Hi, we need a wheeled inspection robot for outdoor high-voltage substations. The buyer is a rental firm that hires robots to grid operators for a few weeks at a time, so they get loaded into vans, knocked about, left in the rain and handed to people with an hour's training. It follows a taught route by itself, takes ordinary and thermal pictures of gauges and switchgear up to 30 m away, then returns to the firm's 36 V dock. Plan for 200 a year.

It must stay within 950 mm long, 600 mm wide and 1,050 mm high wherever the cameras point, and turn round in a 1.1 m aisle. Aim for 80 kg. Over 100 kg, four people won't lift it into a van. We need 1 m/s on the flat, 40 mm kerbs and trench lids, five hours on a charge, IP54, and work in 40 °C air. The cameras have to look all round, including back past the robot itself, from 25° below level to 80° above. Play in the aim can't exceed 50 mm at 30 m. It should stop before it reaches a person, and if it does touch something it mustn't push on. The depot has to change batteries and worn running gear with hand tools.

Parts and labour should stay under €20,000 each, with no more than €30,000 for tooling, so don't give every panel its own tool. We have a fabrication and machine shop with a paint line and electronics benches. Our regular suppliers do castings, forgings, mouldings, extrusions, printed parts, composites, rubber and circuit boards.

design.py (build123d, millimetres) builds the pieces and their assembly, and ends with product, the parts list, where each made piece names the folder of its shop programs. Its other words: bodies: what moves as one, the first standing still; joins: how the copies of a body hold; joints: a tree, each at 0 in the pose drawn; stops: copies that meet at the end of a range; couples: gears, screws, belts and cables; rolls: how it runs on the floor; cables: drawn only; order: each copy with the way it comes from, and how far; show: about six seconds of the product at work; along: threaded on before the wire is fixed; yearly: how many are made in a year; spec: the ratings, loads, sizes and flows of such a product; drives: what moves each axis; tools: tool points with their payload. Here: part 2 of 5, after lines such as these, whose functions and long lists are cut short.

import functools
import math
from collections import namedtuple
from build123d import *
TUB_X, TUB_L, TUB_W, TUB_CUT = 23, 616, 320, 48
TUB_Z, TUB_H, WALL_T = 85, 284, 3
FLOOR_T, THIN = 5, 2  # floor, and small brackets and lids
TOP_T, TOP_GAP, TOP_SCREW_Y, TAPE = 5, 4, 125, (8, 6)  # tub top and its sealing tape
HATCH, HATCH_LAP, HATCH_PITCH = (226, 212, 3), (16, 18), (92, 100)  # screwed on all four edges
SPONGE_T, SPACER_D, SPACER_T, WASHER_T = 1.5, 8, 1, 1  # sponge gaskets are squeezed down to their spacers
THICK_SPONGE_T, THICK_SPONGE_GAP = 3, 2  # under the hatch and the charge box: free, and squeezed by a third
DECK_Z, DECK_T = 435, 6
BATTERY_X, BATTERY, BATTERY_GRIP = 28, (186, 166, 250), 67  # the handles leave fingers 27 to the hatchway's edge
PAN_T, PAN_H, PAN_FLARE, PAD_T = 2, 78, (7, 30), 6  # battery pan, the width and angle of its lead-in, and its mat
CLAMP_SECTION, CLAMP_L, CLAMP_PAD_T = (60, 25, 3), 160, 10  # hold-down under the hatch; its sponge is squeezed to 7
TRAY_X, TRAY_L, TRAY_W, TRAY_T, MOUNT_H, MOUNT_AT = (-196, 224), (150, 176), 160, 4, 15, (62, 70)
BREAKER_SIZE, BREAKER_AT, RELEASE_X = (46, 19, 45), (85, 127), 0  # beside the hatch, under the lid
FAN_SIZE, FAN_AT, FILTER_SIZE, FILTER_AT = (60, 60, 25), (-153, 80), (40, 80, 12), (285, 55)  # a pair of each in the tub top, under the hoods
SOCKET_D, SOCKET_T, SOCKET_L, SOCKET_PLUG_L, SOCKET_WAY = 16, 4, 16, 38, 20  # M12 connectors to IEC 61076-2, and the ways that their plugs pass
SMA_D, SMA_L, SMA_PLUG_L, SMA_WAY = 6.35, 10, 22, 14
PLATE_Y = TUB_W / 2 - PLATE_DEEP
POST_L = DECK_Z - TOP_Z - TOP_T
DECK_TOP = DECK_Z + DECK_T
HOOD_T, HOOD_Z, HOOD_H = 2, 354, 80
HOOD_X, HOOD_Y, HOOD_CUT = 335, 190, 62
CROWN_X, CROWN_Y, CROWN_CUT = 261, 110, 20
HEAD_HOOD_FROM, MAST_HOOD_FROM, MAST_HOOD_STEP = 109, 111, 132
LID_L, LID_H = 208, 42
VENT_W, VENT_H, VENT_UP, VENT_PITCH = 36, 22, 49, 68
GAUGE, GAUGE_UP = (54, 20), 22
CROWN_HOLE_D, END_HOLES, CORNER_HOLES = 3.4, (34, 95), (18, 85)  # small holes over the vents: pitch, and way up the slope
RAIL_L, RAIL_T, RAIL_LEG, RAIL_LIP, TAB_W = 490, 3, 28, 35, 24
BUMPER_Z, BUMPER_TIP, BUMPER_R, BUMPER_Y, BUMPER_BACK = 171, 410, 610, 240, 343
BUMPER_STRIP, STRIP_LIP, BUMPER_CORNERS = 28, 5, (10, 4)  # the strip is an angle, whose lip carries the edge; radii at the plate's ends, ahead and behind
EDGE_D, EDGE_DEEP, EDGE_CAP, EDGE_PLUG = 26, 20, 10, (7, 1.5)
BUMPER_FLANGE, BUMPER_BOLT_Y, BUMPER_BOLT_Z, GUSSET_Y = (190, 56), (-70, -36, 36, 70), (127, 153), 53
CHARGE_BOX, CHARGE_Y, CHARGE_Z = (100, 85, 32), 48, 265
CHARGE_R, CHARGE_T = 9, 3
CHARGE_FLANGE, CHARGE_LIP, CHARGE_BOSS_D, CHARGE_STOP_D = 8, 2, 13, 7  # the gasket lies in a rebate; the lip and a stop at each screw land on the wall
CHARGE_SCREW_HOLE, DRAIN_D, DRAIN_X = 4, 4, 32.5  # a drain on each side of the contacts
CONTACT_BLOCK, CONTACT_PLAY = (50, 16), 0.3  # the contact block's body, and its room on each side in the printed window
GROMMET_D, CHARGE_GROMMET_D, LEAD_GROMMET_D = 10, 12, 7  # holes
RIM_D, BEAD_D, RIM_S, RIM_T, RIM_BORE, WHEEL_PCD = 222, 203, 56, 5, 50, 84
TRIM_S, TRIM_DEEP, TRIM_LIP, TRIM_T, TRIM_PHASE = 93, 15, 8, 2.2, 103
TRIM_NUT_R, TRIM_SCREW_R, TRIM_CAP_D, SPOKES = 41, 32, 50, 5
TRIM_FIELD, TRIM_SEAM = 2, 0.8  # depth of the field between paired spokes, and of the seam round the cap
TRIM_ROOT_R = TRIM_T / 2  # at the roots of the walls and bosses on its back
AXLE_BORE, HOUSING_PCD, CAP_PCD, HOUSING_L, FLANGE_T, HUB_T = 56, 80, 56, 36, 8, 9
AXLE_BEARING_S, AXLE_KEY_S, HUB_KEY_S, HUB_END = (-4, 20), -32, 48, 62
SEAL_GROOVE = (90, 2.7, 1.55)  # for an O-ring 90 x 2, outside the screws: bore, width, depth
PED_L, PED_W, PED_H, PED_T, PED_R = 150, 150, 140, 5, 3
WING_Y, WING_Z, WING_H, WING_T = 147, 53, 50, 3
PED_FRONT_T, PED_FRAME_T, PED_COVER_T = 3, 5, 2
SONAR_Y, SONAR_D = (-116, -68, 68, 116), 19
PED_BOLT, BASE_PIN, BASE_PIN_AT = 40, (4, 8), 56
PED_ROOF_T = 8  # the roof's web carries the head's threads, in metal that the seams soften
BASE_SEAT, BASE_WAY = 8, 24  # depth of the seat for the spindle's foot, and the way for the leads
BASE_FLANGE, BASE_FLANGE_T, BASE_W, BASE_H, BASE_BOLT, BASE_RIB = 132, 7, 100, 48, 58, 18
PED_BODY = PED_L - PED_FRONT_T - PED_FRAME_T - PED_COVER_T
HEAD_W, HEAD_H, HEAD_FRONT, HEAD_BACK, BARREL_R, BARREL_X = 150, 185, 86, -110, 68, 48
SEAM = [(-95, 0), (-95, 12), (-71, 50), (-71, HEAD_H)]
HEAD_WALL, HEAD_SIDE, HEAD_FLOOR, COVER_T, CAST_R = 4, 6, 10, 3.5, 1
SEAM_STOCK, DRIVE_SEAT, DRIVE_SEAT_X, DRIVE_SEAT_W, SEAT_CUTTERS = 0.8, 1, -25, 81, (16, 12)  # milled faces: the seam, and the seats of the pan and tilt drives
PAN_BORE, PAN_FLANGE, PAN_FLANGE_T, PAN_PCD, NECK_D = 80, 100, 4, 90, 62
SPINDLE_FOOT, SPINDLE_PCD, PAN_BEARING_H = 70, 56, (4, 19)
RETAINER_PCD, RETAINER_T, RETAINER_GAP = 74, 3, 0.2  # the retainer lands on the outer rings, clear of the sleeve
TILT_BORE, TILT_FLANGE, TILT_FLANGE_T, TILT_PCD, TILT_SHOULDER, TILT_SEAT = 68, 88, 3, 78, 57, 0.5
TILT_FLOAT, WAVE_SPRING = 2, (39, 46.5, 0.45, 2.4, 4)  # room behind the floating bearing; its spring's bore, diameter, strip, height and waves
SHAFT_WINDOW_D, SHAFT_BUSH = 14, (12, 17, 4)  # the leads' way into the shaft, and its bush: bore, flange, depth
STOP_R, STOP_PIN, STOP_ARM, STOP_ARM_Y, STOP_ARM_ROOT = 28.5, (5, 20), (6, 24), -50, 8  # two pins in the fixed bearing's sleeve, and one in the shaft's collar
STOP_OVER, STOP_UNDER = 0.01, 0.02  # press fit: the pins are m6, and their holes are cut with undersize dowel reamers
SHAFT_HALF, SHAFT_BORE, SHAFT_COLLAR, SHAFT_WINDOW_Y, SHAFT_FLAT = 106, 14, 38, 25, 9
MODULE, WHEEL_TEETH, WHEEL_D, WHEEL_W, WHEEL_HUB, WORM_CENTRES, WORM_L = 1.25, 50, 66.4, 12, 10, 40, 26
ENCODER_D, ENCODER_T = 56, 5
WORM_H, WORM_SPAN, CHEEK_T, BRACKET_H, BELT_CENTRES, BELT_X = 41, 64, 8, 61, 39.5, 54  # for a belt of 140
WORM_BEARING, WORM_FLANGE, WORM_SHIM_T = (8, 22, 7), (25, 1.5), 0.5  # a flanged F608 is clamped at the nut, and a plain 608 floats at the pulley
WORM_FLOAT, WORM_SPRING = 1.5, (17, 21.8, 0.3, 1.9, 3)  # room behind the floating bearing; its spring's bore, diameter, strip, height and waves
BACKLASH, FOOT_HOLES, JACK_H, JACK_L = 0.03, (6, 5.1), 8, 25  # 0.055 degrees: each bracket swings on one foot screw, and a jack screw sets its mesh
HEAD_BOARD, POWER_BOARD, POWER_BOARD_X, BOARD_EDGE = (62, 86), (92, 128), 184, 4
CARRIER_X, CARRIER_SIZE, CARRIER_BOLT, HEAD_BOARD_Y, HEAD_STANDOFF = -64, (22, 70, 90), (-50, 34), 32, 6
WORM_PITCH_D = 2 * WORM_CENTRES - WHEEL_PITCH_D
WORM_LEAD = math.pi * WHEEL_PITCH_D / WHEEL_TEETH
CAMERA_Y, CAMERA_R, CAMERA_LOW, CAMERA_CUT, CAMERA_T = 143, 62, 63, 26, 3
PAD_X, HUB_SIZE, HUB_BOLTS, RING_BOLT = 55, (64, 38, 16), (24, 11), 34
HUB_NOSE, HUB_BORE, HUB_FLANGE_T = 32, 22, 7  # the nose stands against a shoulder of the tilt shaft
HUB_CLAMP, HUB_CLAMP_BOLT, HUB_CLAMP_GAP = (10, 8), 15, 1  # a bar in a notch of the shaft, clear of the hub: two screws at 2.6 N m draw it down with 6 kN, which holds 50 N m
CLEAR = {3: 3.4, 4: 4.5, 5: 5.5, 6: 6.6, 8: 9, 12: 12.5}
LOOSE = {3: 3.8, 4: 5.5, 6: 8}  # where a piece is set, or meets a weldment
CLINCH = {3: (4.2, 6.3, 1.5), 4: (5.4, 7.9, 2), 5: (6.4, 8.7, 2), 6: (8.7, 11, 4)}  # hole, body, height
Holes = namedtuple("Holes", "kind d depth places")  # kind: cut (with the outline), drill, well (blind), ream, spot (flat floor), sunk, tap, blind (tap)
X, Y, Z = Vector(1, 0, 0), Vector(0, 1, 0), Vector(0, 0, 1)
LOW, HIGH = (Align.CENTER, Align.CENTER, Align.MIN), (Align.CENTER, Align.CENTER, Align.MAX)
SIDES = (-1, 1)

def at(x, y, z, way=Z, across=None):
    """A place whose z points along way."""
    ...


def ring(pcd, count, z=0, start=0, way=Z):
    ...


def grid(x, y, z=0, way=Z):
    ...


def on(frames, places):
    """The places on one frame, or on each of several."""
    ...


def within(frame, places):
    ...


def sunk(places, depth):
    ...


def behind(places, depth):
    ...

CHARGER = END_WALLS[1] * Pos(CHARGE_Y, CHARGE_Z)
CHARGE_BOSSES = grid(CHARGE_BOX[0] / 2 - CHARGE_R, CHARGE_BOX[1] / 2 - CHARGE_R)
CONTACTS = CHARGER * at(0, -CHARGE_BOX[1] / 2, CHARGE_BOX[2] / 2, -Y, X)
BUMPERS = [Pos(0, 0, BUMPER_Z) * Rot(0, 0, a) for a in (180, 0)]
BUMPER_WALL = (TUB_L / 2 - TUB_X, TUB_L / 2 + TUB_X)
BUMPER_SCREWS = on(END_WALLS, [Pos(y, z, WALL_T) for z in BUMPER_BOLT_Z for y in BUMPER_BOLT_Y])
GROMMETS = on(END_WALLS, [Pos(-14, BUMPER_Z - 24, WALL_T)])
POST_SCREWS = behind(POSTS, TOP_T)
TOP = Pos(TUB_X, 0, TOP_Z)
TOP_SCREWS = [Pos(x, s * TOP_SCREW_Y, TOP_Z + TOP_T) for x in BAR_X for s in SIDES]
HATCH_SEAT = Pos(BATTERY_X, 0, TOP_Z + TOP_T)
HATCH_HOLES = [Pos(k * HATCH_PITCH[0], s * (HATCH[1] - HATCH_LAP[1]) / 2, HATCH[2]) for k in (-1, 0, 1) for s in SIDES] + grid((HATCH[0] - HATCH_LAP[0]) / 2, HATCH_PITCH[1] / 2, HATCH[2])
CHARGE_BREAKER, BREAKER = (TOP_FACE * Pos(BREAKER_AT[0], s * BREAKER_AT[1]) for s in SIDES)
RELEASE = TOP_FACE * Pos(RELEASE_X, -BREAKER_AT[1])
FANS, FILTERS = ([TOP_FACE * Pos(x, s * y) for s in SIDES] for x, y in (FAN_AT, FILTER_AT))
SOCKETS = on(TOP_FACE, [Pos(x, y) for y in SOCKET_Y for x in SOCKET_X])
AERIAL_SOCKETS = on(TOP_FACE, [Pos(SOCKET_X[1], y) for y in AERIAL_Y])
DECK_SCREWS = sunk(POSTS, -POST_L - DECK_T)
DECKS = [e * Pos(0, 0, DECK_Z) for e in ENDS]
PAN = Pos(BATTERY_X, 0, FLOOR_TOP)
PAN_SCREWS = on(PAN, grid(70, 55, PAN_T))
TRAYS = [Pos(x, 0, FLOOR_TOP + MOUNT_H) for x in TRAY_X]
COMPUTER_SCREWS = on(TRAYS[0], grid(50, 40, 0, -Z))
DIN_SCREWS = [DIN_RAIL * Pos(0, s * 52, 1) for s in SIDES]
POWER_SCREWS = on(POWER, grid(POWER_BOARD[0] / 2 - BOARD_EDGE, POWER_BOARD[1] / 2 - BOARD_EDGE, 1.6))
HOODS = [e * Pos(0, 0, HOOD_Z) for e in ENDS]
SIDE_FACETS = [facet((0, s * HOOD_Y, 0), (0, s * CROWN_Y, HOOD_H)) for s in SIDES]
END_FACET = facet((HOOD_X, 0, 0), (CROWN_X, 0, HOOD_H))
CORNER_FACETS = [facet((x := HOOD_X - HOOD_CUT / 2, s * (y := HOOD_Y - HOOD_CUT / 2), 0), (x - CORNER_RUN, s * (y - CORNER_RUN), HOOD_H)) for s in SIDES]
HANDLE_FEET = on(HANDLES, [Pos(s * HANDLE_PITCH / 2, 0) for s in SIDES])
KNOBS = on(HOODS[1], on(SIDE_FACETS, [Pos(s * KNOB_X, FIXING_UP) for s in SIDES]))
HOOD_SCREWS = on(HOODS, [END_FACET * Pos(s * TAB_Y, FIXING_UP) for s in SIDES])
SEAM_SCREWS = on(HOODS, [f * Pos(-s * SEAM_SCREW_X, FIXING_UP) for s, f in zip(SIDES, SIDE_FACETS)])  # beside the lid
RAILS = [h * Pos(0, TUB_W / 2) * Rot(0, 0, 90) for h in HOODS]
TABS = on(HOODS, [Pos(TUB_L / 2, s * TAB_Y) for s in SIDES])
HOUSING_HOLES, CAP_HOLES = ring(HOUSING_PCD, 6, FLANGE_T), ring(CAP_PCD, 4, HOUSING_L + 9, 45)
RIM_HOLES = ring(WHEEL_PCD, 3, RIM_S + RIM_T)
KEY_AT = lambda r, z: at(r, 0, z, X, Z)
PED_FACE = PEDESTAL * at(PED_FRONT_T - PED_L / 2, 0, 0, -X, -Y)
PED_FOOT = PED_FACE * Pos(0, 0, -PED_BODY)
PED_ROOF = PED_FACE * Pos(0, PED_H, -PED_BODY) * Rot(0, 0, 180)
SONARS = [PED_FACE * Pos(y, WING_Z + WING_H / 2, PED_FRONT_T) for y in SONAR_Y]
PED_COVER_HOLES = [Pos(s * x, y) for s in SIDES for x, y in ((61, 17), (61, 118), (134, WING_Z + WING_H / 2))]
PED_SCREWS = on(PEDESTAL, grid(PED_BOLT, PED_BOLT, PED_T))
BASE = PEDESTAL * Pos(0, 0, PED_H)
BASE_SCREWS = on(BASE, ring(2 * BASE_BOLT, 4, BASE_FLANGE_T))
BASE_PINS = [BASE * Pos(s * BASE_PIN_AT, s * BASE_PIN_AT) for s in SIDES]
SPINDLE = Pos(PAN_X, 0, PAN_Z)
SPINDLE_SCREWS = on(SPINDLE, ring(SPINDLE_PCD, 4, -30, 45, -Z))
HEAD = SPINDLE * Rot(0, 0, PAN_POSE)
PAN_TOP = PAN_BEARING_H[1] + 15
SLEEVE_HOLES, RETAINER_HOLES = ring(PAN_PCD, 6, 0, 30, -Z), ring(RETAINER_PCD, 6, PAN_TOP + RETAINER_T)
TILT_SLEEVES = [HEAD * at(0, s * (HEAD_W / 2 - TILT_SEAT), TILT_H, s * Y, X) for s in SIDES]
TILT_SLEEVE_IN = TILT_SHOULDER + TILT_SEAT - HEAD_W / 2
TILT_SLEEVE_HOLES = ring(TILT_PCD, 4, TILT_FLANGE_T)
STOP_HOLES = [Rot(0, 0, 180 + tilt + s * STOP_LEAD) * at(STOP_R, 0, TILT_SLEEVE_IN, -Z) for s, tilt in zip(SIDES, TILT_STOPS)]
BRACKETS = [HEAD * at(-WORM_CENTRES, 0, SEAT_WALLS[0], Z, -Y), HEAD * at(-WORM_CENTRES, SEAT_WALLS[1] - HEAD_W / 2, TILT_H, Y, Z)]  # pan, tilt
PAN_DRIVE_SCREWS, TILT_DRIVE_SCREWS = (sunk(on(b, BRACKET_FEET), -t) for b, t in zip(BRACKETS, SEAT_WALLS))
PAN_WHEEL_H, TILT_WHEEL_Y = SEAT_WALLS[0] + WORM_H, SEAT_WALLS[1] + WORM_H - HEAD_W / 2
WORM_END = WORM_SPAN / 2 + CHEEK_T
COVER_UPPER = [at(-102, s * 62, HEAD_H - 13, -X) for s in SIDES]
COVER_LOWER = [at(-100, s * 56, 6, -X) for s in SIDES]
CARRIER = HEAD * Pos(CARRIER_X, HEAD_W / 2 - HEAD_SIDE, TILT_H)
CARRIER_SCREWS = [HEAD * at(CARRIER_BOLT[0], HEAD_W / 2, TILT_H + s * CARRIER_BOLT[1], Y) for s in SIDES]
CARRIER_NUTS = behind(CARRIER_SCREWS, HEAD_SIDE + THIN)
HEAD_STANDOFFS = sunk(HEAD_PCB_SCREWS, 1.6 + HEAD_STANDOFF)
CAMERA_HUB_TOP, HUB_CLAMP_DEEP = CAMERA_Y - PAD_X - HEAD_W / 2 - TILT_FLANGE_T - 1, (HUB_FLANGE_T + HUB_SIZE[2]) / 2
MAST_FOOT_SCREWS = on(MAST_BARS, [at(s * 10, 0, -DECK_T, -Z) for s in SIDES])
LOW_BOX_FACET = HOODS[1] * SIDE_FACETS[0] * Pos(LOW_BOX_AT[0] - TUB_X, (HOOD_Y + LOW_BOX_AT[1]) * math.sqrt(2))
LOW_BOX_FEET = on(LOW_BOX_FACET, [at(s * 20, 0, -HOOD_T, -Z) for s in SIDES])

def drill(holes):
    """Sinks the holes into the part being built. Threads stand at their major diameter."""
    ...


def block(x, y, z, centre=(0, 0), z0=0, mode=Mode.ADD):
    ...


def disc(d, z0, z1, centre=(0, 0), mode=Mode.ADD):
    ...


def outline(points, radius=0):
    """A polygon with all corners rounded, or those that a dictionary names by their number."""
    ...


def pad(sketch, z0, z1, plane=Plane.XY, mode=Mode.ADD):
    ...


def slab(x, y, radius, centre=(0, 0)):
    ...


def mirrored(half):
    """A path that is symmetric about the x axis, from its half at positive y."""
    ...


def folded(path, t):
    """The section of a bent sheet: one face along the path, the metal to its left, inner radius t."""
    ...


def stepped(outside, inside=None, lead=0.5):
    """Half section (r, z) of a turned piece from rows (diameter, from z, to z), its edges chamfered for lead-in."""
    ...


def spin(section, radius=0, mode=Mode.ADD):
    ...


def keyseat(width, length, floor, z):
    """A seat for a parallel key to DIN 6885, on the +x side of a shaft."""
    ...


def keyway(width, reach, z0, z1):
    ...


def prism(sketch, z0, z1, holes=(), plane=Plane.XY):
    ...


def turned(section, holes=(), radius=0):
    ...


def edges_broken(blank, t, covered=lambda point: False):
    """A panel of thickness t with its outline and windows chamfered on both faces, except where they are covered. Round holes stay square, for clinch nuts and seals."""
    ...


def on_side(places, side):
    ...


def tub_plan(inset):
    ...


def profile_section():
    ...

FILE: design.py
def end_threads(z0, z1):
    return Holes("blind", 6, 16, [at(0, 0, z0, -Z), at(0, 0, z1)])


BAR_HOLES = [end_threads(-PLATE_Y, PLATE_Y)]
POST_HOLES = [end_threads(0, POST_L)]


def make_cross_bar():
    return prism(profile_section(), -PLATE_Y, PLATE_Y, BAR_HOLES)


def make_post():
    return prism(profile_section(), 0, POST_L, POST_HOLES)


def hatchway(centre=(0, 0)):
    return slab(HATCH[0] - 2 * HATCH_LAP[0], HATCH[1] - 2 * HATCH_LAP[1], 5, centre)


TOP_HOLES = [
    Holes("sunk", 6, TOP_T, within(TOP, POST_SCREWS)),
    Holes("cut", CLEAR[5], TOP_T, within(TOP, TOP_SCREWS)),
    Holes("tap", 4, TOP_T, within(TOP, on(HATCH_SEAT, sunk(HATCH_HOLES, HATCH[2])))),
    Holes("cut", SOCKET_D + 0.2, TOP_T, within(TOP, SOCKETS)),
    Holes("cut", CLEAR[6], TOP_T, within(TOP, AERIAL_SOCKETS)),
    Holes("cut", 19.2, TOP_T, within(TOP, [RELEASE])),
]


def make_tub_top():  # closes the tub under the open hoods
    with BuildPart() as top:
        pad(tub_plan(0.5), 0, TOP_T)
        pad(hatchway((BATTERY_X - TUB_X, 0)), 0, TOP_T, mode=Mode.SUBTRACT)
        for (x, y, _), places in ((BREAKER_SIZE, [BREAKER, CHARGE_BREAKER]), (FAN_SIZE, FANS), (FILTER_SIZE, FILTERS)):
            for place in within(TOP, places):
                pad(slab(x, y, 1), -TOP_T, 0, Plane(place), Mode.SUBTRACT)
        drill(TOP_HOLES)
    return top.part


def make_battery_hatch():
    return prism(slab(*HATCH[:2], 8), 0, HATCH[2], [Holes("cut", CLEAR[4], HATCH[2], HATCH_HOLES)])


def make_hatch_gasket():
    with BuildPart() as gasket:
        pad(slab(*HATCH[:2], 8), 0, THICK_SPONGE_T)
        pad(hatchway(), 0, THICK_SPONGE_T, mode=Mode.SUBTRACT)
        drill([Holes("cut", SPACER_D, THICK_SPONGE_T, sunk(HATCH_HOLES, HATCH[2] - THICK_SPONGE_T))])
    return gasket.part


PLUG_WAYS = lambda sockets, z: [Pos(p.position.X, p.position.Y, z) for p in sockets]
HEAD_DECK_HOLES = [
    Holes("sunk", 6, DECK_T, within(DECKS[0], DECK_SCREWS[:4])),
    Holes("tap", 6, DECK_T, within(DECKS[0], sunk(PED_SCREWS, PED_T))),
    Holes("cut", SOCKET_WAY, DECK_T, within(DECKS[0], PLUG_WAYS(SOCKETS[::2], DECK_TOP))),
]
MAST_DECK_HOLES = [
    Holes("sunk", 6, DECK_T, within(DECKS[1], DECK_SCREWS[4:])),
    Holes("sunk", 6, DECK_T, within(DECKS[1], MAST_FOOT_SCREWS)),
    Holes("cut", SOCKET_WAY, DECK_T, within(DECKS[1], PLUG_WAYS(SOCKETS[1::2], DECK_TOP))),
    Holes("cut", SMA_WAY, DECK_T, within(DECKS[1], PLUG_WAYS(AERIAL_SOCKETS[1:], DECK_TOP))),
]


def deck(start, holes):
    return prism(outline(mirrored([(CROWN_X, CROWN_Y - CROWN_CUT), (CROWN_X - CROWN_CUT, CROWN_Y), (start, CROWN_Y)]), 2), 0, DECK_T, holes)


def make_head_deck():
    return deck(HEAD_HOOD_FROM - 3, HEAD_DECK_HOLES)


def make_mast_deck():
    return deck(MAST_HOOD_STEP - 2, MAST_DECK_HOLES)


# ================================================================ battery bay and trays
def make_battery_pan():  # its flared rim gathers a pack from anywhere in the hatchway
    x, y = BATTERY[0] / 2 + PAN_T + 1, BATTERY[1] / 2 + PAN_T + 1
    flare, rim = PAN_FLARE[0], PAN_H + PAN_FLARE[0] / math.tan(math.radians(PAN_FLARE[1]))
    with BuildPart() as pan:
        for plane, half, width in ((Plane.XZ, x, y), (Plane.YZ, y, x)):
            path = [(-half - flare, rim), (-half, PAN_H), (-half, 0), (half, 0), (half, PAN_H), (half + flare, rim)]
            pad(folded(path, PAN_T), 7 - width, width - 7, plane)
        drill([Holes("cut", CLEAR[4], PAN_T, within(PAN, PAN_SCREWS))])
    return pan.part


def make_battery_mat():
    return prism(slab(BATTERY[0] - 16, BATTERY[1] - 16, 5), 0, PAD_T, [Holes("cut", 12, PAD_T, sunk(within(PAN, PAN_SCREWS), PAN_T - PAD_T))])


def make_battery_clamp():
    return channel(CLAMP_SECTION, length=CLAMP_L)


def make_clamp_pad():
    return prism(slab(CLAMP_SECTION[0] - 6, CLAMP_L - 10, 5), -CLAMP_PAD_T, 0)


TRAY_FEET = Holes("cut", CLEAR[4], TRAY_T, grid(*MOUNT_AT, TRAY_T))
COMPUTER_TRAY_HOLES = [TRAY_FEET, Holes("cut", CLEAR[4], TRAY_T, within(TRAYS[0], COMPUTER_SCREWS))]
POWER_TRAY_HOLES = [TRAY_FEET, Holes("tap", 4, TRAY_T, within(TRAYS[1], sunk(DIN_SCREWS, 1))), Holes("drill", CLINCH[3][0], TRAY_T, within(TRAYS[1], sunk(POWER_SCREWS, 11.6 - TRAY_T)))]


def make_computer_tray():
    return prism(slab(TRAY_L[0], TRAY_W, 6), 0, TRAY_T, COMPUTER_TRAY_HOLES)


def make_power_tray():
    return prism(slab(TRAY_L[1], TRAY_W, 6), 0, TRAY_T, POWER_TRAY_HOLES)


def board(size):
    return prism(slab(*size, 2), 0, 1.6, [Holes("cut", 3.2, 1.6, grid(size[0] / 2 - BOARD_EDGE, size[1] / 2 - BOARD_EDGE, 1.6))])


def make_power_board():
    return board(POWER_BOARD)


def make_head_board():
    return board(HEAD_BOARD)


def make_board_carrier():
    leg, web, height = CARRIER_SIZE
    holes = [Holes("cut", CLINCH[5][0], THIN, within(CARRIER, CARRIER_NUTS)), Holes("cut", CLINCH[3][0], THIN, within(CARRIER, behind(HEAD_STANDOFFS, 0)))]
    return prism(folded([(leg, 0), (0, 0), (0, -web)], THIN), -height / 2, height / 2, holes)


# ================================================================ hoods, lid and their rails
def hood(start, holes, step=None):
    """Five facets folded from one sheet, with a half-round vent in each corner and three in the end."""
    with BuildPart() as form:
        block(HOOD_X + 10 - start, 2 * HOOD_Y + 20, HOOD_H, ((HOOD_X + 10 + start) / 2, 0))
        for f in (*SIDE_FACETS, *CORNER_FACETS, END_FACET):
            split(bisect_by=Plane(f), keep=Keep.BOTTOM)
        hips = [e for e in form.edges() if abs(e.center().Z - HOOD_H / 2) < 1 and e.center().X > start + 1]
        fillet(hips, 2 * HOOD_T)
    slopes = [f for f in form.faces() if 0.1 < f.normal_at().Z < 0.9]
    with BuildSketch() as vent:
        Ellipse(VENT_W / 2, VENT_H)
        split(bisect_by=Plane.ZX)
        fillet(vent.vertices().group_by(Axis.Y)[0], 2)
    with BuildPart() as piece:
        add(Solid.thicken(Shell(slopes), -HOOD_T))
        for place in (*[END_FACET * Pos(k * VENT_PITCH, VENT_UP) for k in (-1, 0, 1)], *[f * Pos(s * 2, VENT_UP + 2) for s, f in zip(SIDES, CORNER_FACETS)]):
            pad(vent.sketch, -HOOD_T - 1, 1, Plane(place), Mode.SUBTRACT)
        if step:
            for s, f in zip(SIDES, SIDE_FACETS):
                pad(slab(60, 120, 2, (-s * (step - 30), 60 + (LID_H - 2) * math.sqrt(2))), -HOOD_T - 1, 1, Plane(f), Mode.SUBTRACT)
            pad(slab(*GAUGE, 1), -HOOD_T - 1, 1, Plane(END_FACET * Pos(0, GAUGE_UP)), Mode.SUBTRACT)
        drill(holes)
    return piece.part


CROWN_HOLES = [END_FACET * Pos(k * END_HOLES[0], END_HOLES[1]) for k in range(-2, 3)] + [
    f * Pos(s * 2 + k * CORNER_HOLES[0] / 2, CORNER_HOLES[1]) for s, f in zip(SIDES, CORNER_FACETS) for k in SIDES]
HOOD_HOLES = [Holes("cut", LOOSE[6], HOOD_T, within(HOODS[0], HANDLE_FEET[:4])), Holes("cut", LOOSE[4], HOOD_T, within(HOODS[0], HOOD_SCREWS[:2] + SEAM_SCREWS[:2])), Holes("cut", CROWN_HOLE_D, HOOD_T, CROWN_HOLES)]


def under_deck_or_gauge(point):
    x, y, _ = Plane(END_FACET * Pos(0, GAUGE_UP)).to_local_coords(point)
    return point.Z > HOOD_H - HOOD_T or (2 * abs(x) < GAUGE[0] + 1 and 2 * abs(y) < GAUGE[1] + 1)


def head_hood_blank():
    return hood(HEAD_HOOD_FROM, HOOD_HOLES)


def make_head_hood():
    return edges_broken(head_hood_blank(), HOOD_T, under_deck_or_gauge)


def mast_hood_blank():
    antenna_box = [Holes("cut", CLEAR[4], HOOD_T, within(HOODS[1], LOW_BOX_FEET)), Holes("cut", LEAD_GROMMET_D, HOOD_T, within(HOODS[1], [LOW_BOX_FACET]))]
    return hood(MAST_HOOD_FROM, HOOD_HOLES + antenna_box, MAST_HOOD_STEP)


def make_mast_hood():
    return edges_broken(mast_hood_blank(), HOOD_T, under_deck_or_gauge)


def lid_blank():
    path = [(HOOD_Y, 0), (HOOD_Y - LID_H, LID_H), (LID_H - HOOD_Y, LID_H), (-HOOD_Y, 0)]
    return prism(folded(path, HOOD_T), -LID_L / 2, LID_L / 2, [Holes("cut", LOOSE[6], HOOD_T, within(HOODS[1], KNOBS))], Plane.YZ)


def make_lid():
    return edges_broken(lid_blank(), HOOD_T)


def rail(overhang, run, length, t, holes):
    """A strip on the tub's wall whose lip lies under the hood's slope."""
    slope = math.atan2(HOOD_H, run)
    top = overhang * math.tan(slope) - HOOD_T / math.cos(slope)
    path = [(RAIL_LIP * math.cos(slope), top - RAIL_LIP * math.sin(slope)), (0, top), (0, top - RAIL_LEG)]
    return prism(folded(path, t), -length / 2, length / 2, holes, Plane.XZ)


RAIL_NUTS, SEAM_NUTS, TAB_NUTS = behind(HANDLE_FEET + KNOBS, HOOD_T + RAIL_T), behind(SEAM_SCREWS, HOOD_T + RAIL_T), behind(HOOD_SCREWS, 2 * HOOD_T)


def make_hood_rail():
    holes = [Holes("cut", CLINCH[d][0], RAIL_T, within(RAILS[1], on_side(nuts, 1))) for d, nuts in ((6, RAIL_NUTS), (4, SEAM_NUTS))]
    return rail(HOOD_Y - TUB_W / 2, HOOD_Y - CROWN_Y, RAIL_L, RAIL_T, holes)


def make_hood_tab():
    return rail(HOOD_X - TUB_L / 2, HOOD_X - CROWN_X, TAB_W, HOOD_T, [Holes("cut", CLINCH[4][0], HOOD_T, within(TABS[0], TAB_NUTS[:1]))])


# ================================================================ bumpers
BUMPER_CENTRE = BUMPER_TIP - BUMPER_R
BUMPER_ARC = math.degrees(math.asin(BUMPER_Y / BUMPER_R))


def bumper(end, shoulder):
    wall, (width, drop) = BUMPER_WALL[end], BUMPER_FLANGE
    tip = BUMPER_CENTRE + BUMPER_R * math.cos(math.radians(BUMPER_ARC))
    back = [(wall + 10, width / 2), (wall + 10, width / 2 + 4), (wall + 1, width / 2 + 4), (wall + 1, TUB_W / 2 - TUB_CUT), *shoulder, (BUMPER_BACK, BUMPER_Y), (tip, BUMPER_Y)]
    with BuildPart() as piece:
        with BuildSketch(Plane.XY.offset(-WALL_T)) as plate:
            with BuildLine():
                Polyline(*mirrored(back))
                ThreePointArc((tip, BUMPER_Y), (BUMPER_TIP, 0), (tip, -BUMPER_Y))
            make_face()
            for x, radius in zip((tip, BUMPER_BACK), BUMPER_CORNERS):
                fillet([plate.vertices().sort_by_distance((x, s * BUMPER_Y, 0))[0] for s in SIDES], radius)
        extrude(amount=WALL_T)
        pad(folded([(wall + 12, 0), (wall, 0), (wall, -drop)], WALL_T), -width / 2, width / 2, Plane.XZ)
        drill([Holes("cut", CLEAR[6], WALL_T, within(BUMPERS[end], BUMPER_SCREWS[8 * end : 8 * end + 8])), Holes("cut", GROMMET_D, WALL_T, within(BUMPERS[end], [GROMMETS[end]]))])
    return piece.part


def head_bumper_blank():
    return bumper(0, [(BUMPER_BACK - 2, 198)])


def make_head_bumper():
    return edges_broken(head_bumper_blank(), WALL_T)


def mast_bumper_blank():
    return bumper(1, [])


def make_mast_bumper():
    return edges_broken(mast_bumper_blank(), WALL_T)


def along_bumper(sketch, holes=()):
    with BuildPart() as piece:
        revolve(Rot(0, 0, -BUMPER_ARC) * (Plane.XZ * sketch), Axis.Z, 2 * BUMPER_ARC)
        drill(holes)
    return piece.part


# ways for the driver to the upper screws, under the safety edge
STRIP_HOLES = [Holes("drill", 8, WALL_T + 2, [at(math.sqrt(BUMPER_R**2 - y**2) + 1, y, BUMPER_BOLT_Z[1] - BUMPER_Z, X) for y in BUMPER_BOLT_Y])]


def strip_points():
    """Outward from the strip's face, and up from its top."""
    return [(-WALL_T, 0), (-WALL_T, -BUMPER_STRIP), (STRIP_LIP, -BUMPER_STRIP), (STRIP_LIP, -EDGE_D), (0, -EDGE_D), (0, 0)]


def make_bumper_strip():
    return along_bumper(outline([(BUMPER_R + x, z - WALL_T) for x, z in strip_points()]), STRIP_HOLES)


def make_gusset():
    return prism(outline([(5, 0), (0, -5), (0, -48), (8, -48), (66, -8), (66, 0)]), -WALL_T / 2, WALL_T / 2, plane=Plane.XZ)


def charge_plan(inset=0):
    return slab(CHARGE_BOX[0] - 2 * inset, CHARGE_BOX[1] - 2 * inset, CHARGE_R - inset)


def charge_flange(inset):
    """The box's back face from this inset inward, with the four bosses."""
    outside, opening = charge_plan(inset), charge_plan(CHARGE_FLANGE)
    with BuildSketch() as flange:
        add(outside)
        add(opening, mode=Mode.SUBTRACT)
        with Locations(*CHARGE_BOSSES):
            Circle(CHARGE_BOSS_D / 2)
    return flange.sketch


def make_charge_box():
    _, y, z = CHARGE_BOX
    flange = charge_flange(0)
    with BuildPart() as box:
        pad(charge_plan(), 0, z)
        fillet(box.edges().group_by(Axis.Z)[-1], 3)
        pad(charge_plan(CHARGE_T), 0, z - CHARGE_T, mode=Mode.SUBTRACT)
        pad(flange, 0, THICK_SPONGE_GAP + CHARGE_T)
        pad(charge_plan(CHARGE_LIP), 0, THICK_SPONGE_GAP, mode=Mode.SUBTRACT)
        for p in CHARGE_BOSSES:
            disc(CHARGE_BOSS_D, THICK_SPONGE_GAP, z - 2, (p.position.X, p.position.Y))
            disc(CHARGE_STOP_D, 0, THICK_SPONGE_GAP, (p.position.X, p.position.Y))
        drill([Holes("cut", 2.8, 14, behind(CHARGE_BOSSES, 0)), Holes("cut", DRAIN_D, CHARGE_T, [at(s * DRAIN_X, -y / 2, z / 2, -Y) for s in SIDES])])
        pad(slab(*(size + 2 * CONTACT_PLAY for size in CONTACT_BLOCK), 1), -CHARGE_T, 1, Plane(CHARGER.inverse() * CONTACTS), Mode.SUBTRACT)  # window for the contacts
    return box.part


def make_charge_box_gasket():
    return prism(charge_flange(CHARGE_LIP + 0.3), -THICK_SPONGE_T, 0, [Holes("cut", CHARGE_STOP_D + 0.4, THICK_SPONGE_T, CHARGE_BOSSES)])


# ================================================================ wheel axles
HOUSING_SECTION = stepped(  # seats for two bearings 6204
    [(AXLE_BORE - 0.04, -8, 0), (100, 0, FLANGE_T), (66, FLANGE_T, HOUSING_L)], [(42, -8, AXLE_BEARING_S[0]), (47, AXLE_BEARING_S[0], HOUSING_L)])
HOUSING_DRILLING = [Holes("drill", CLEAR[6], FLANGE_T, HOUSING_HOLES), Holes("blind", 4, 9, sunk(CAP_HOLES, 9))]


def make_axle_housing():
    bore, width, depth = SEAL_GROOVE
    with BuildPart() as housing:
        spin(HOUSING_SECTION)
        spin([(bore / 2, 0), (bore / 2 + width, 0), (bore / 2 + width, depth), (bore / 2, depth)], mode=Mode.SUBTRACT)
        drill(HOUSING_DRILLING)
    return housing.part


SEAL_CAP_SECTION = stepped([(46.95, HOUSING_L - 2, HOUSING_L), (66, HOUSING_L, HOUSING_L + 9)], [(42, HOUSING_L - 2, HOUSING_L + 7), (34, HOUSING_L + 7, HOUSING_L + 9)], 0.3)
SEAL_CAP_DRILLING = [Holes("sunk", 4, 9, CAP_HOLES)]


def make_seal_cap():
    return turned(SEAL_CAP_SECTION, SEAL_CAP_DRILLING)


AXLE_STEPS = [(16.97, -54, -4), (20.01, -4, 10), (26, 10, 20), (20.01, 20, 33), (19.97, 33, HUB_END - 2), (9.3, HUB_END - 2, HUB_END + 2), (12, HUB_END + 2, 82)]
AXLE_KEYSEATS = [(5, 25, 5.5, AXLE_KEY_S), (6, 20, 6.5, HUB_KEY_S)]  # width, length, floor, place


def make_axle():
    with BuildPart() as axle:
        spin(stepped(AXLE_STEPS))
        for seat in AXLE_KEYSEATS:
            keyseat(*seat)
    return axle.part


HUB_FROM = HOUSING_L - 2
HUB_SECTION = stepped([(28.4, HUB_FROM, HUB_FROM + 1.5), (32, HUB_FROM + 1.5, RIM_S - HUB_T), (100, RIM_S - HUB_T, RIM_S), (RIM_BORE - 0.1, RIM_S, HUB_END)], [(20, HUB_FROM, HUB_END)], 0.3)
HUB_DRILLING = [Holes("tap", 8, HUB_T, sunk(RIM_HOLES, RIM_T))]
HUB_KEYWAY = (6, 12.8, HUB_FROM, HUB_END)


def make_hub():
    with BuildPart() as hub:
        spin(HUB_SECTION)
        keyway(*HUB_KEYWAY)
        drill(HUB_DRILLING)
    return hub.part


# ================================================================ wheel trim: z = 0 at its lip
TRIM_FACE, TRIM_FOOT = -2, RIM_S + RIM_T - TRIM_S


def drafted(points, radius, grow, z0, z1, slope):
    """A window that widens outward by slope; points and radius hold at the trim's face."""
    faces = [Plane.XY.offset(z) * offset(outline(points, radius), grow + (z - TRIM_FACE) * slope, mode=Mode.PRIVATE) for z in (z0, z1)]
    with BuildPart() as piece:
        loft(faces, ruled=True)
    return piece.part


@functools.cache
def trim_openings(grow=0):
    """The windows between and within the paired spokes, their sunken fields, the nut wells and the screw wells, or the walls round them."""
    deep = -TRIM_DEEP - 2
    between = drafted(mirrored([(47, 4), (112, 42)]), {1: 4, 2: 4}, grow, deep, 2, 0.1)
    slot = drafted(mirrored([(54, 7.5), (83, 10)]), 2.5, grow, deep, 2, 0.07)
    field = drafted(mirrored([(TRIM_NUT_R, 7), (112, 13)]), 2, grow + TRIM_ROOT_R if grow else 0, TRIM_FACE - TRIM_FIELD - grow, 2, 0.15)
    band = turned([(0, deep), (92 + 1.4 * grow + (deep + TRIM_DEEP) * 0.9, deep), (103.7 + 1.4 * grow, TRIM_FACE), (103.7 + 1.4 * grow, 2), (0, 2)])
    head = [(0, -6 - grow)] if grow else [(0, -4), (5.5, -4), (6, -6)]
    nut = turned([*head, (8.5 + grow, -6 - grow), (9 + grow, 2), (0, 2)])
    well = turned([(0, TRIM_FOOT), (1.7, TRIM_FOOT), (1.7, TRIM_FOOT + 4), (3, TRIM_FOOT + 4), (3.35, 2), (0, 2)])
    between = between & band
    half = Rot(0, 0, 180 / SPOKES)
    one = [half * between, slot, field & band, Pos(TRIM_NUT_R, 0) * nut] + ([] if grow else [half * Pos(TRIM_SCREW_R, 0) * well])
    return [Rot(0, 0, 360 * k / SPOKES) * shape for k in range(SPOKES) for shape in one]


def trim_dish(wall=0):
    r, cap, w = RIM_D / 2, TRIM_CAP_D / 2, wall
    if wall:
        return turned([(0, -TRIM_DEEP - 1), (r - w + 0.3, -TRIM_DEEP - 1), (r - w - 0.3, TRIM_FACE - w), (cap + 3.5, TRIM_FACE - w),
                       (cap + 2.5, TRIM_FACE - TRIM_SEAM - w), (cap - w + 0.4, TRIM_FACE - TRIM_SEAM - w), (cap - w - 1.5, 1 - w), (0, 1 - w)])
    seam = [(cap + 1.8, TRIM_FACE), (cap + 1.6, TRIM_FACE - TRIM_SEAM), (cap + 0.4, TRIM_FACE - TRIM_SEAM)]
    return turned([(0, -TRIM_DEEP), (95, -TRIM_DEEP), (101, -TRIM_LIP), (r, -TRIM_LIP), (r - 0.3, 0), (105.5, 0), (104.5, TRIM_FACE), *seam, (cap - 1.5, 1), (0, 1)], radius={4: 3, 10: 1})


def level_edges(part, z):
    return [e for e in part.edges() if all(abs((e @ u).Z - z) < 0.01 for u in (0, 0.5, 1))]


def trim_room():  # the hollow of its back
    dish, walls = trim_dish(TRIM_T), trim_openings(TRIM_T)
    windows, slots, fields, nuts = (walls[k::4] for k in range(4))
    with BuildPart() as room:
        add(dish)
        add(windows + slots + fields, mode=Mode.SUBTRACT)
        backs = [f for f in room.faces().filter_by(Axis.Z) if abs(f.center().Z - (TRIM_FACE - TRIM_FIELD - TRIM_T)) < 0.01]
        fillet([e for f in backs for e in f.inner_wires()[0].edges()], TRIM_ROOT_R)
        add(nuts, mode=Mode.SUBTRACT)
    return room.part


def make_wheel_trim():
    dish, room = trim_dish(), trim_room()
    openings = trim_openings()
    with BuildPart() as trim:
        add(dish)
        add(room, mode=Mode.SUBTRACT)
        with Locations(*ring(2 * TRIM_SCREW_R, SPOKES, TRIM_FOOT, 180 / SPOKES)):
            Cone(4.6, 5.1, TRIM_FACE - TRIM_FOOT - 1, align=LOW)
        fillet(level_edges(trim.part, TRIM_FACE - TRIM_T), TRIM_ROOT_R)
        add(openings, mode=Mode.SUBTRACT)
    return trim.part


# ================================================================ pedestal: built along z, y up
def channel_section(width, height, wall, radius=0, web=None):
    w, web = width / 2, web or wall
    return outline([(-w, 0), (w, 0), (w, height), (w - wall, height), (w - wall, web), (wall - w, web), (wall - w, height), (-w, height)], {0: radius, 1: radius})


def channel(size, holes=(), length=PED_BODY):
    return prism(channel_section(*size), 0, length, holes)


PED_FOOT_SECTION, PED_ROOF_SECTION = (PED_W, WING_Z, PED_T, PED_R), (PED_W, PED_H - WING_Z - WING_H, PED_T, PED_R, PED_ROOF_T)

WING_SECTION = (WING_H, WING_Y - PED_W / 2 + PED_T, WING_T, PED_R)
PED_FOOT_HOLES = [Holes("drill", CLEAR[6], PED_T, within(PED_FOOT, PED_SCREWS)), Holes("drill", SOCKET_WAY, PED_T, within(PED_FOOT, PLUG_WAYS(SOCKETS[::2], DECK_TOP + PED_T)))]
PED_ROOF_HOLES = [
    Holes("tap", 5, PED_ROOF_T, within(PED_ROOF, sunk(BASE_SCREWS, BASE_FLANGE_T))),
    Holes("drill", 12, PED_ROOF_T, within(PED_ROOF, on(BASE, grid(PED_BOLT, PED_BOLT)))),  # ways for the driver
    Holes("drill", BASE_WAY, PED_ROOF_T, within(PED_ROOF, [BASE])),
    Holes("ream", BASE_PIN[0], PED_ROOF_T + 1, within(PED_ROOF, BASE_PINS)),
]


def make_pedestal_foot():
    return channel(PED_FOOT_SECTION, PED_FOOT_HOLES)


def make_pedestal_roof():
    return channel(PED_ROOF_SECTION, PED_ROOF_HOLES)


def make_pedestal_wing():
    return channel(WING_SECTION)


def cross(inset=0, side=0):
    x, wing, z0, z1 = PED_W / 2 - inset, WING_Y - inset, WING_Z + side, WING_Z + WING_H - side
    half = [(x, inset), (x, z0), (wing, z0), (wing, z1), (x, z1), (x, PED_H - inset)]
    return outline(half + [(-a, b) for a, b in reversed(half)], {k: 1 if k in (1, 4, 7, 10) and not inset else PED_R for k in range(12)})


def make_pedestal_front():
    return prism(cross(), 0, PED_FRONT_T, [Holes("cut", SONAR_D, PED_FRONT_T, within(PED_FACE, SONARS))])


PED_FRAME_HOLES = [Holes("tap", 4, PED_FRAME_T, sunk(PED_COVER_HOLES, -PED_FRAME_T))]


def make_pedestal_frame():
    with BuildPart() as frame:
        pad(cross(), 0, PED_FRAME_T)
        pad(cross(22, 10), 0, PED_FRAME_T, mode=Mode.SUBTRACT)
        drill(PED_FRAME_HOLES)
    return frame.part


def pedestal_cover_blank():
    return prism(cross(), 0, PED_COVER_T, [Holes("cut", CLEAR[4], PED_COVER_T, sunk(PED_COVER_HOLES, -PED_COVER_T))])


def make_pedestal_cover():
    return edges_broken(pedestal_cover_blank(), PED_COVER_T)


# ================================================================ pan base and centre housing
BASE_DRILLING = [Holes("drill", CLEAR[5], BASE_FLANGE_T, within(BASE, BASE_SCREWS)), Holes("drill", CLEAR[5], 8, within(BASE, behind(SPINDLE_SCREWS, 8)))]
BASE_PIN_HOLES = [Holes("well", BASE_PIN[0] + 0.1, BASE_PIN[1] / 2 + 0.5, within(BASE, behind(BASE_PINS, 0)))]


def base_outside():
    with BuildPart() as base:
        pad(slab(BASE_FLANGE, BASE_FLANGE, 6), 0, BASE_FLANGE_T)
        pad(slab(BASE_W, BASE_W, 4), BASE_FLANGE_T, BASE_H)
        fillet(base.edges().group_by(Axis.Z)[-1], 2)
        fillet(base.faces().filter_by(Axis.Z).sort_by(Axis.Z)[1].inner_wires()[0].edges(), 1.5)
        rib = outline([(BASE_W / 2 - 1, BASE_FLANGE_T - 1), (BASE_FLANGE / 2 - 3, BASE_FLANGE_T - 1), (BASE_FLANGE / 2 - 3, BASE_FLANGE_T + 1), (BASE_W / 2 - 1, BASE_H - 16)])
        for turn in range(0, 360, 90):
            for s in SIDES:
                pad(rib, s * BASE_RIB - 2, s * BASE_RIB + 2, Plane(Rot(0, 0, turn) * Plane.XZ.location))
    return base.part


def base_room():
    with BuildPart() as room:
        pad(slab(BASE_W - 10, BASE_W - 10, 4), 0, BASE_H - BASE_SEAT - 8)
        fillet(room.edges().group_by(Axis.Z)[-1], 3)
    return room.part


def make_pan_base():
    outside, room = base_outside(), base_room()
    with BuildPart() as base:
        add(outside)
        add(room, mode=Mode.SUBTRACT)
        disc(SPINDLE_FOOT, BASE_H - BASE_SEAT, BASE_H, mode=Mode.SUBTRACT)
        disc(BASE_WAY, 0, BASE_H, mode=Mode.SUBTRACT)
        drill(BASE_DRILLING + BASE_PIN_HOLES)
    return base.part


def head_side(wall=0, floor=0):
    """The housing with its rear cover, seen from the side."""
    r, front, back, top = BARREL_R - wall, HEAD_FRONT - wall, HEAD_BACK + min(wall, COVER_T), HEAD_H - wall
    middle = HEAD_H - BARREL_R
    waist = (front, middle - math.sqrt(r**2 - (front - BARREL_X) ** 2))
    chin = [(front - 18 + 2 * floor - wall, floor), (front, 10 + wall)] if not wall else [(front - 4, floor), (front, floor + 4)]
    heel = [(back, 20 + wall / 4), (back + 10 + wall / 4 - floor / 2, floor)]
    with BuildSketch() as side:
        with BuildLine():
            Polyline((BARREL_X, top), (back, top), *heel, *chin, waist)
            ThreePointArc(waist, (BARREL_X + r, middle), (BARREL_X, top))
        make_face()
        fillet(side.vertices().sort_by_distance((back, top, 0))[0], 20 - wall)
    return side.sketch


def behind_seam(gap=0):
    """All that lies behind the rear cover's seam, or further behind it by gap."""
    path = [(SEAM[0][0], -200), *SEAM[1:3], (SEAM[3][0], 400)]
    return prism(outline([(x - gap, z) for x, z in path] + [(-400, 400), (-400, -200)]), -300, 300, plane=Plane.XZ)


@functools.cache
def head_outside():
    with BuildPart() as head:
        pad(head_side(), -HEAD_W / 2, HEAD_W / 2, Plane.XZ)
        fillet([e for e in head.edges() if abs(e.center().Y) > HEAD_W / 2 - 0.1], 2)
        pad(slab(64, 27, 2, (0, 32)), HEAD_FRONT - 0.6, HEAD_FRONT + 1, Plane.YZ, Mode.SUBTRACT)  # field for the maker's plate
    return head.part


def head_room(side=HEAD_SIDE, floor=HEAD_FLOOR):
    with BuildPart() as room:
        pad(head_side(HEAD_WALL, floor), side - HEAD_W / 2, HEAD_W / 2 - side, Plane.XZ)
        fillet([e for e in room.edges() if abs(e.center().Y) > HEAD_W / 2 - side - 0.1 and e.center().X > SEAM[0][0]], CAST_R)
        for p in COVER_UPPER:
            s, z = math.copysign(1, p.position.Y), p.position.Z
            pad(slab(30, 30, 5, (p.position.Y + s * 9, z + 9)), -200, 200, Plane.YZ, Mode.SUBTRACT)
    return room.part


def seam_holes(places, x):
    return [at(x, p.position.Y, p.position.Z, -X) for p in places]


def foot_holes(screws, wall):
    """A wide hole in which the worm's bracket is set, and a close one that it swings on."""
    return [Holes("drill", d, wall, within(HEAD, [screw])) for d, screw in zip(FOOT_HOLES, screws)]


HOUSING_UNDER = [Holes("tap", 4, HEAD_FLOOR - PAN_FLANGE_T, sunk(SLEEVE_HOLES, PAN_FLANGE_T)), *foot_holes(PAN_DRIVE_SCREWS, HEAD_FLOOR)]
HOUSING_SIDES = [Holes("tap", 3, HEAD_SIDE - TILT_SEAT, within(HEAD, on(TILT_SLEEVES, sunk(TILT_SLEEVE_HOLES, TILT_FLANGE_T)))), *foot_holes(TILT_DRIVE_SCREWS, HEAD_SIDE),
                 Holes("drill", CLEAR[5], HEAD_SIDE, within(HEAD, CARRIER_SCREWS))]
SEAT_PATHS = [(HEAD.inverse() * b) * at(0, WORM_CENTRES + DRIVE_SEAT_X, d / 2, -Y, X) for b, d in zip(BRACKETS, SEAT_CUTTERS)]  # middle of the cutter's tip
HOUSING_REAR = [Holes("blind", 4, 11, seam_holes(COVER_UPPER, SEAM[3][0]) + seam_holes(COVER_LOWER, SEAM[0][0]))]


def housing_casting(stock=0):
    outside, room, rear = head_outside(), head_room(), behind_seam(stock)
    with BuildPart() as casting:
        add(outside)
        add([room, rear], mode=Mode.SUBTRACT)
    return casting.part


def make_centre_housing():
    casting = housing_casting()
    with BuildPart() as housing:
        add(casting)
        for path, d in zip(SEAT_PATHS, SEAT_CUTTERS):
            with BuildSketch(Plane(path)) as seat:
                SlotCenterToCenter(DRIVE_SEAT_W, d)
            extrude(seat.sketch, -HEAD_BACK, mode=Mode.SUBTRACT)
        disc(PAN_BORE, 0, HEAD_FLOOR, mode=Mode.SUBTRACT)
        disc(PAN_FLANGE + 1, 0, PAN_FLANGE_T, mode=Mode.SUBTRACT)
        seats = sunk(within(HEAD, TILT_SLEEVES), -TILT_SEAT)
        drill([Holes("cut", TILT_FLANGE + 1, TILT_SEAT, seats), Holes("cut", TILT_BORE, HEAD_SIDE, seats), *HOUSING_UNDER, *HOUSING_SIDES, *HOUSING_REAR])
    return housing.part


COVER_DRILLING = [
    Holes("drill", CLEAR[4], 42, sunk(COVER_UPPER, -8)),
    Holes("drill", CLEAR[4], 14, sunk(COVER_LOWER, -8)),
    Holes("spot", 7.5, 9, sunk(COVER_UPPER + COVER_LOWER, -9)),
]


def cover_room():
    room = head_room(COVER_T, HEAD_WALL)
    with BuildPart() as piece:
        add(room)
        for p in COVER_LOWER:
            pad(slab(13, 22, 4, (p.position.Y, 0.5)), HEAD_BACK - 5, SEAM[0][0] + 2, Plane.YZ, Mode.SUBTRACT)
    return piece.part


def cover_casting(stock=0):
    outside, room, rear = head_outside(), cover_room(), behind_seam(SPACER_T - stock)
    with BuildPart() as casting:
        add(outside)
        add(rear, mode=Mode.INTERSECT)
        add(room, mode=Mode.SUBTRACT)
    return casting.part


def make_rear_cover():
    casting = cover_casting()
    with BuildPart() as cover:
        add(casting)
        drill(COVER_DRILLING)
    return cover.part


# ================================================================ pan and tilt axes
SLEEVE_TOP = PAN_TOP - RETAINER_GAP
SLEEVE_SECTION = stepped(  # seats for a pair of bearings 7008, back to back, and a seal 45 x 55 x 7
    [(NECK_D, -12, 0), (PAN_FLANGE, 0, PAN_FLANGE_T), (PAN_BORE - 0.04, PAN_FLANGE_T, SLEEVE_TOP)], [(47, -12, -10), (55, -10, 3), (61, 3, PAN_BEARING_H[0]), (68, PAN_BEARING_H[0], SLEEVE_TOP)], 0.3)
SLEEVE_DRILLING = [Holes("sunk", 4, PAN_FLANGE_T, SLEEVE_HOLES), Holes("blind", 3, 8.5, sunk(RETAINER_HOLES, RETAINER_T + RETAINER_GAP))]
RETAINER_DRILLING = [Holes("drill", CLEAR[3], RETAINER_T, RETAINER_HOLES)]


def make_pan_sleeve():
    return turned(SLEEVE_SECTION, SLEEVE_DRILLING)


def make_bearing_retainer():
    return turned(stepped([(PAN_BORE - 0.5, PAN_TOP, PAN_TOP + RETAINER_T)], [(62, PAN_TOP, PAN_TOP + RETAINER_T)], 0), RETAINER_DRILLING)


def wheel_seat(z):
    """Seat, relief and M30 x 1.5 thread for a worm wheel whose middle lies at z, and for the encoder ring on it."""
    top = z + WHEEL_W / 2 + ENCODER_T
    return [(29.97, z - WHEEL_W / 2 - WHEEL_HUB, top - 2), (27.6, top - 2, top + 1), (30, top + 1, top + 9)]


WHEEL_KEY_Z, WHEEL_KEY_L = -6.5, 18
SPINDLE_TOP = wheel_seat(PAN_WHEEL_H)[-1][2]
SPINDLE_STEPS = [(SPINDLE_FOOT - 0.2, -22, -14), (45, -14, PAN_BEARING_H[0]), (40.01, PAN_BEARING_H[0], PAN_TOP - 0.5), (29.97, PAN_TOP - 0.5, wheel_seat(PAN_WHEEL_H)[0][2]), *wheel_seat(PAN_WHEEL_H)[1:]]
SPINDLE_BORE = [(16, -22, SPINDLE_TOP)]
SLIP_RING_HOLES = ring(22.5, 2, SPINDLE_TOP + 2, 90)
SLIP_RING_L, SLIP_RING_ROTOR = 40, 14
SPINDLE_DRILLING = [Holes("tap", 5, 8, within(SPINDLE, sunk(SPINDLE_SCREWS, 8))), Holes("blind", 3, 5.5, sunk(SLIP_RING_HOLES, 2))]
SPINDLE_KEYSEAT, SHAFT_KEYSEAT = (8, WHEEL_KEY_L, 11, PAN_WHEEL_H + WHEEL_KEY_Z), (8, WHEEL_KEY_L, 11, TILT_WHEEL_Y + WHEEL_KEY_Z)


def make_pan_spindle():
    with BuildPart() as spindle:
        spin(stepped(SPINDLE_STEPS, SPINDLE_BORE))
        keyseat(*SPINDLE_KEYSEAT)
        drill(SPINDLE_DRILLING)
    return spindle.part


SHAFT_SEAT = wheel_seat(TILT_WHEEL_Y)
SHAFT_SHOULDER = CAMERA_Y - PAD_X - CAMERA_HUB_TOP
SHAFT_STEPS = [(HUB_BORE - 0.03, -SHAFT_HALF, -SHAFT_SHOULDER), (24.97, -SHAFT_SHOULDER, -TILT_SHOULDER - 12), (25.01, -TILT_SHOULDER - 12, -TILT_SHOULDER),
               (31.5, -TILT_SHOULDER, -TILT_SHOULDER + 2), (SHAFT_COLLAR, -TILT_SHOULDER + 2, SHAFT_SEAT[0][1]), *SHAFT_SEAT, (28, SHAFT_SEAT[-1][2], TILT_SHOULDER - TILT_FLOAT),
               (25.01, TILT_SHOULDER - TILT_FLOAT, TILT_SHOULDER - TILT_FLOAT + 12), (24.97, TILT_SHOULDER - TILT_FLOAT + 12, SHAFT_SHOULDER), (HUB_BORE - 0.03, SHAFT_SHOULDER, SHAFT_HALF)]
SHAFT_BORES = [(SHAFT_BORE, -SHAFT_HALF, SHAFT_HALF)]
SHAFT_WINDOW = KEY_AT(14, SHAFT_WINDOW_Y)
SHAFT_DRILLING = [Holes("drill", SHAFT_WINDOW_D, 14, [SHAFT_WINDOW])]  # way for the camera leads
SHAFT_PIN_HOLE = [Holes("ream", STOP_ARM[0] - STOP_UNDER, (SHAFT_COLLAR - SHAFT_BORE) / 2 + 2, [KEY_AT(SHAFT_COLLAR / 2, STOP_ARM_Y)])]
SHAFT_FLATS, SHAFT_FLAT_W = [s * (CAMERA_Y - PAD_X + HUB_CLAMP_DEEP) for s in SIDES], HUB_CLAMP[1] + 1  # notches for the hubs' clamps


def make_tilt_shaft():
    with BuildPart() as shaft:
        spin(stepped(SHAFT_STEPS, SHAFT_BORES))
        keyseat(*SHAFT_KEYSEAT)
        for z in SHAFT_FLATS:
            block(4, 30, SHAFT_FLAT_W, (SHAFT_FLAT + 2, 0), z - SHAFT_FLAT_W / 2, Mode.SUBTRACT)
        drill(SHAFT_DRILLING + SHAFT_PIN_HOLE)
    return shaft.part


TILT_SLEEVE_SECTION = stepped(  # seats for a bearing 6005 and a seal 25 x 37 x 7
    [(TILT_BORE - 0.04, TILT_SLEEVE_IN, 0), (TILT_FLANGE, 0, TILT_FLANGE_T)], [(47, TILT_SLEEVE_IN, TILT_SLEEVE_IN + 12), (37, TILT_SLEEVE_IN + 12, TILT_SLEEVE_IN + 19), (27, TILT_SLEEVE_IN + 19, TILT_FLANGE_T)], 0.3)
TILT_SLEEVE_DRILLING = [Holes("sunk", 3, TILT_FLANGE_T, TILT_SLEEVE_HOLES), Holes("ream", STOP_PIN[0] - STOP_UNDER, STOP_PIN[1] / 2 + 1, STOP_HOLES)]


def make_tilt_sleeve():
    return turned(TILT_SLEEVE_SECTION, TILT_SLEEVE_DRILLING)


WORM_D, WORM_ROOT = round(WORM_PITCH_D + 2 * MODULE, 1), round(WORM_PITCH_D - 2.5 * MODULE, 1)
WORM_GAP = lambda d: WORM_LEAD / 2 + BACKLASH + (d - WORM_PITCH_D) * math.tan(math.radians(20))
PULLEY_FLAT, PULLEY_FLAT_W = (3.5, BELT_X - 7), 4
FIXED_Z, FLOATING_Z = -WORM_END - RETAINER_GAP, WORM_END - WORM_FLOAT  # the bearings' outer faces
WORM_SHOULDERS = (FIXED_Z + WORM_BEARING[2], FLOATING_Z - WORM_BEARING[2])
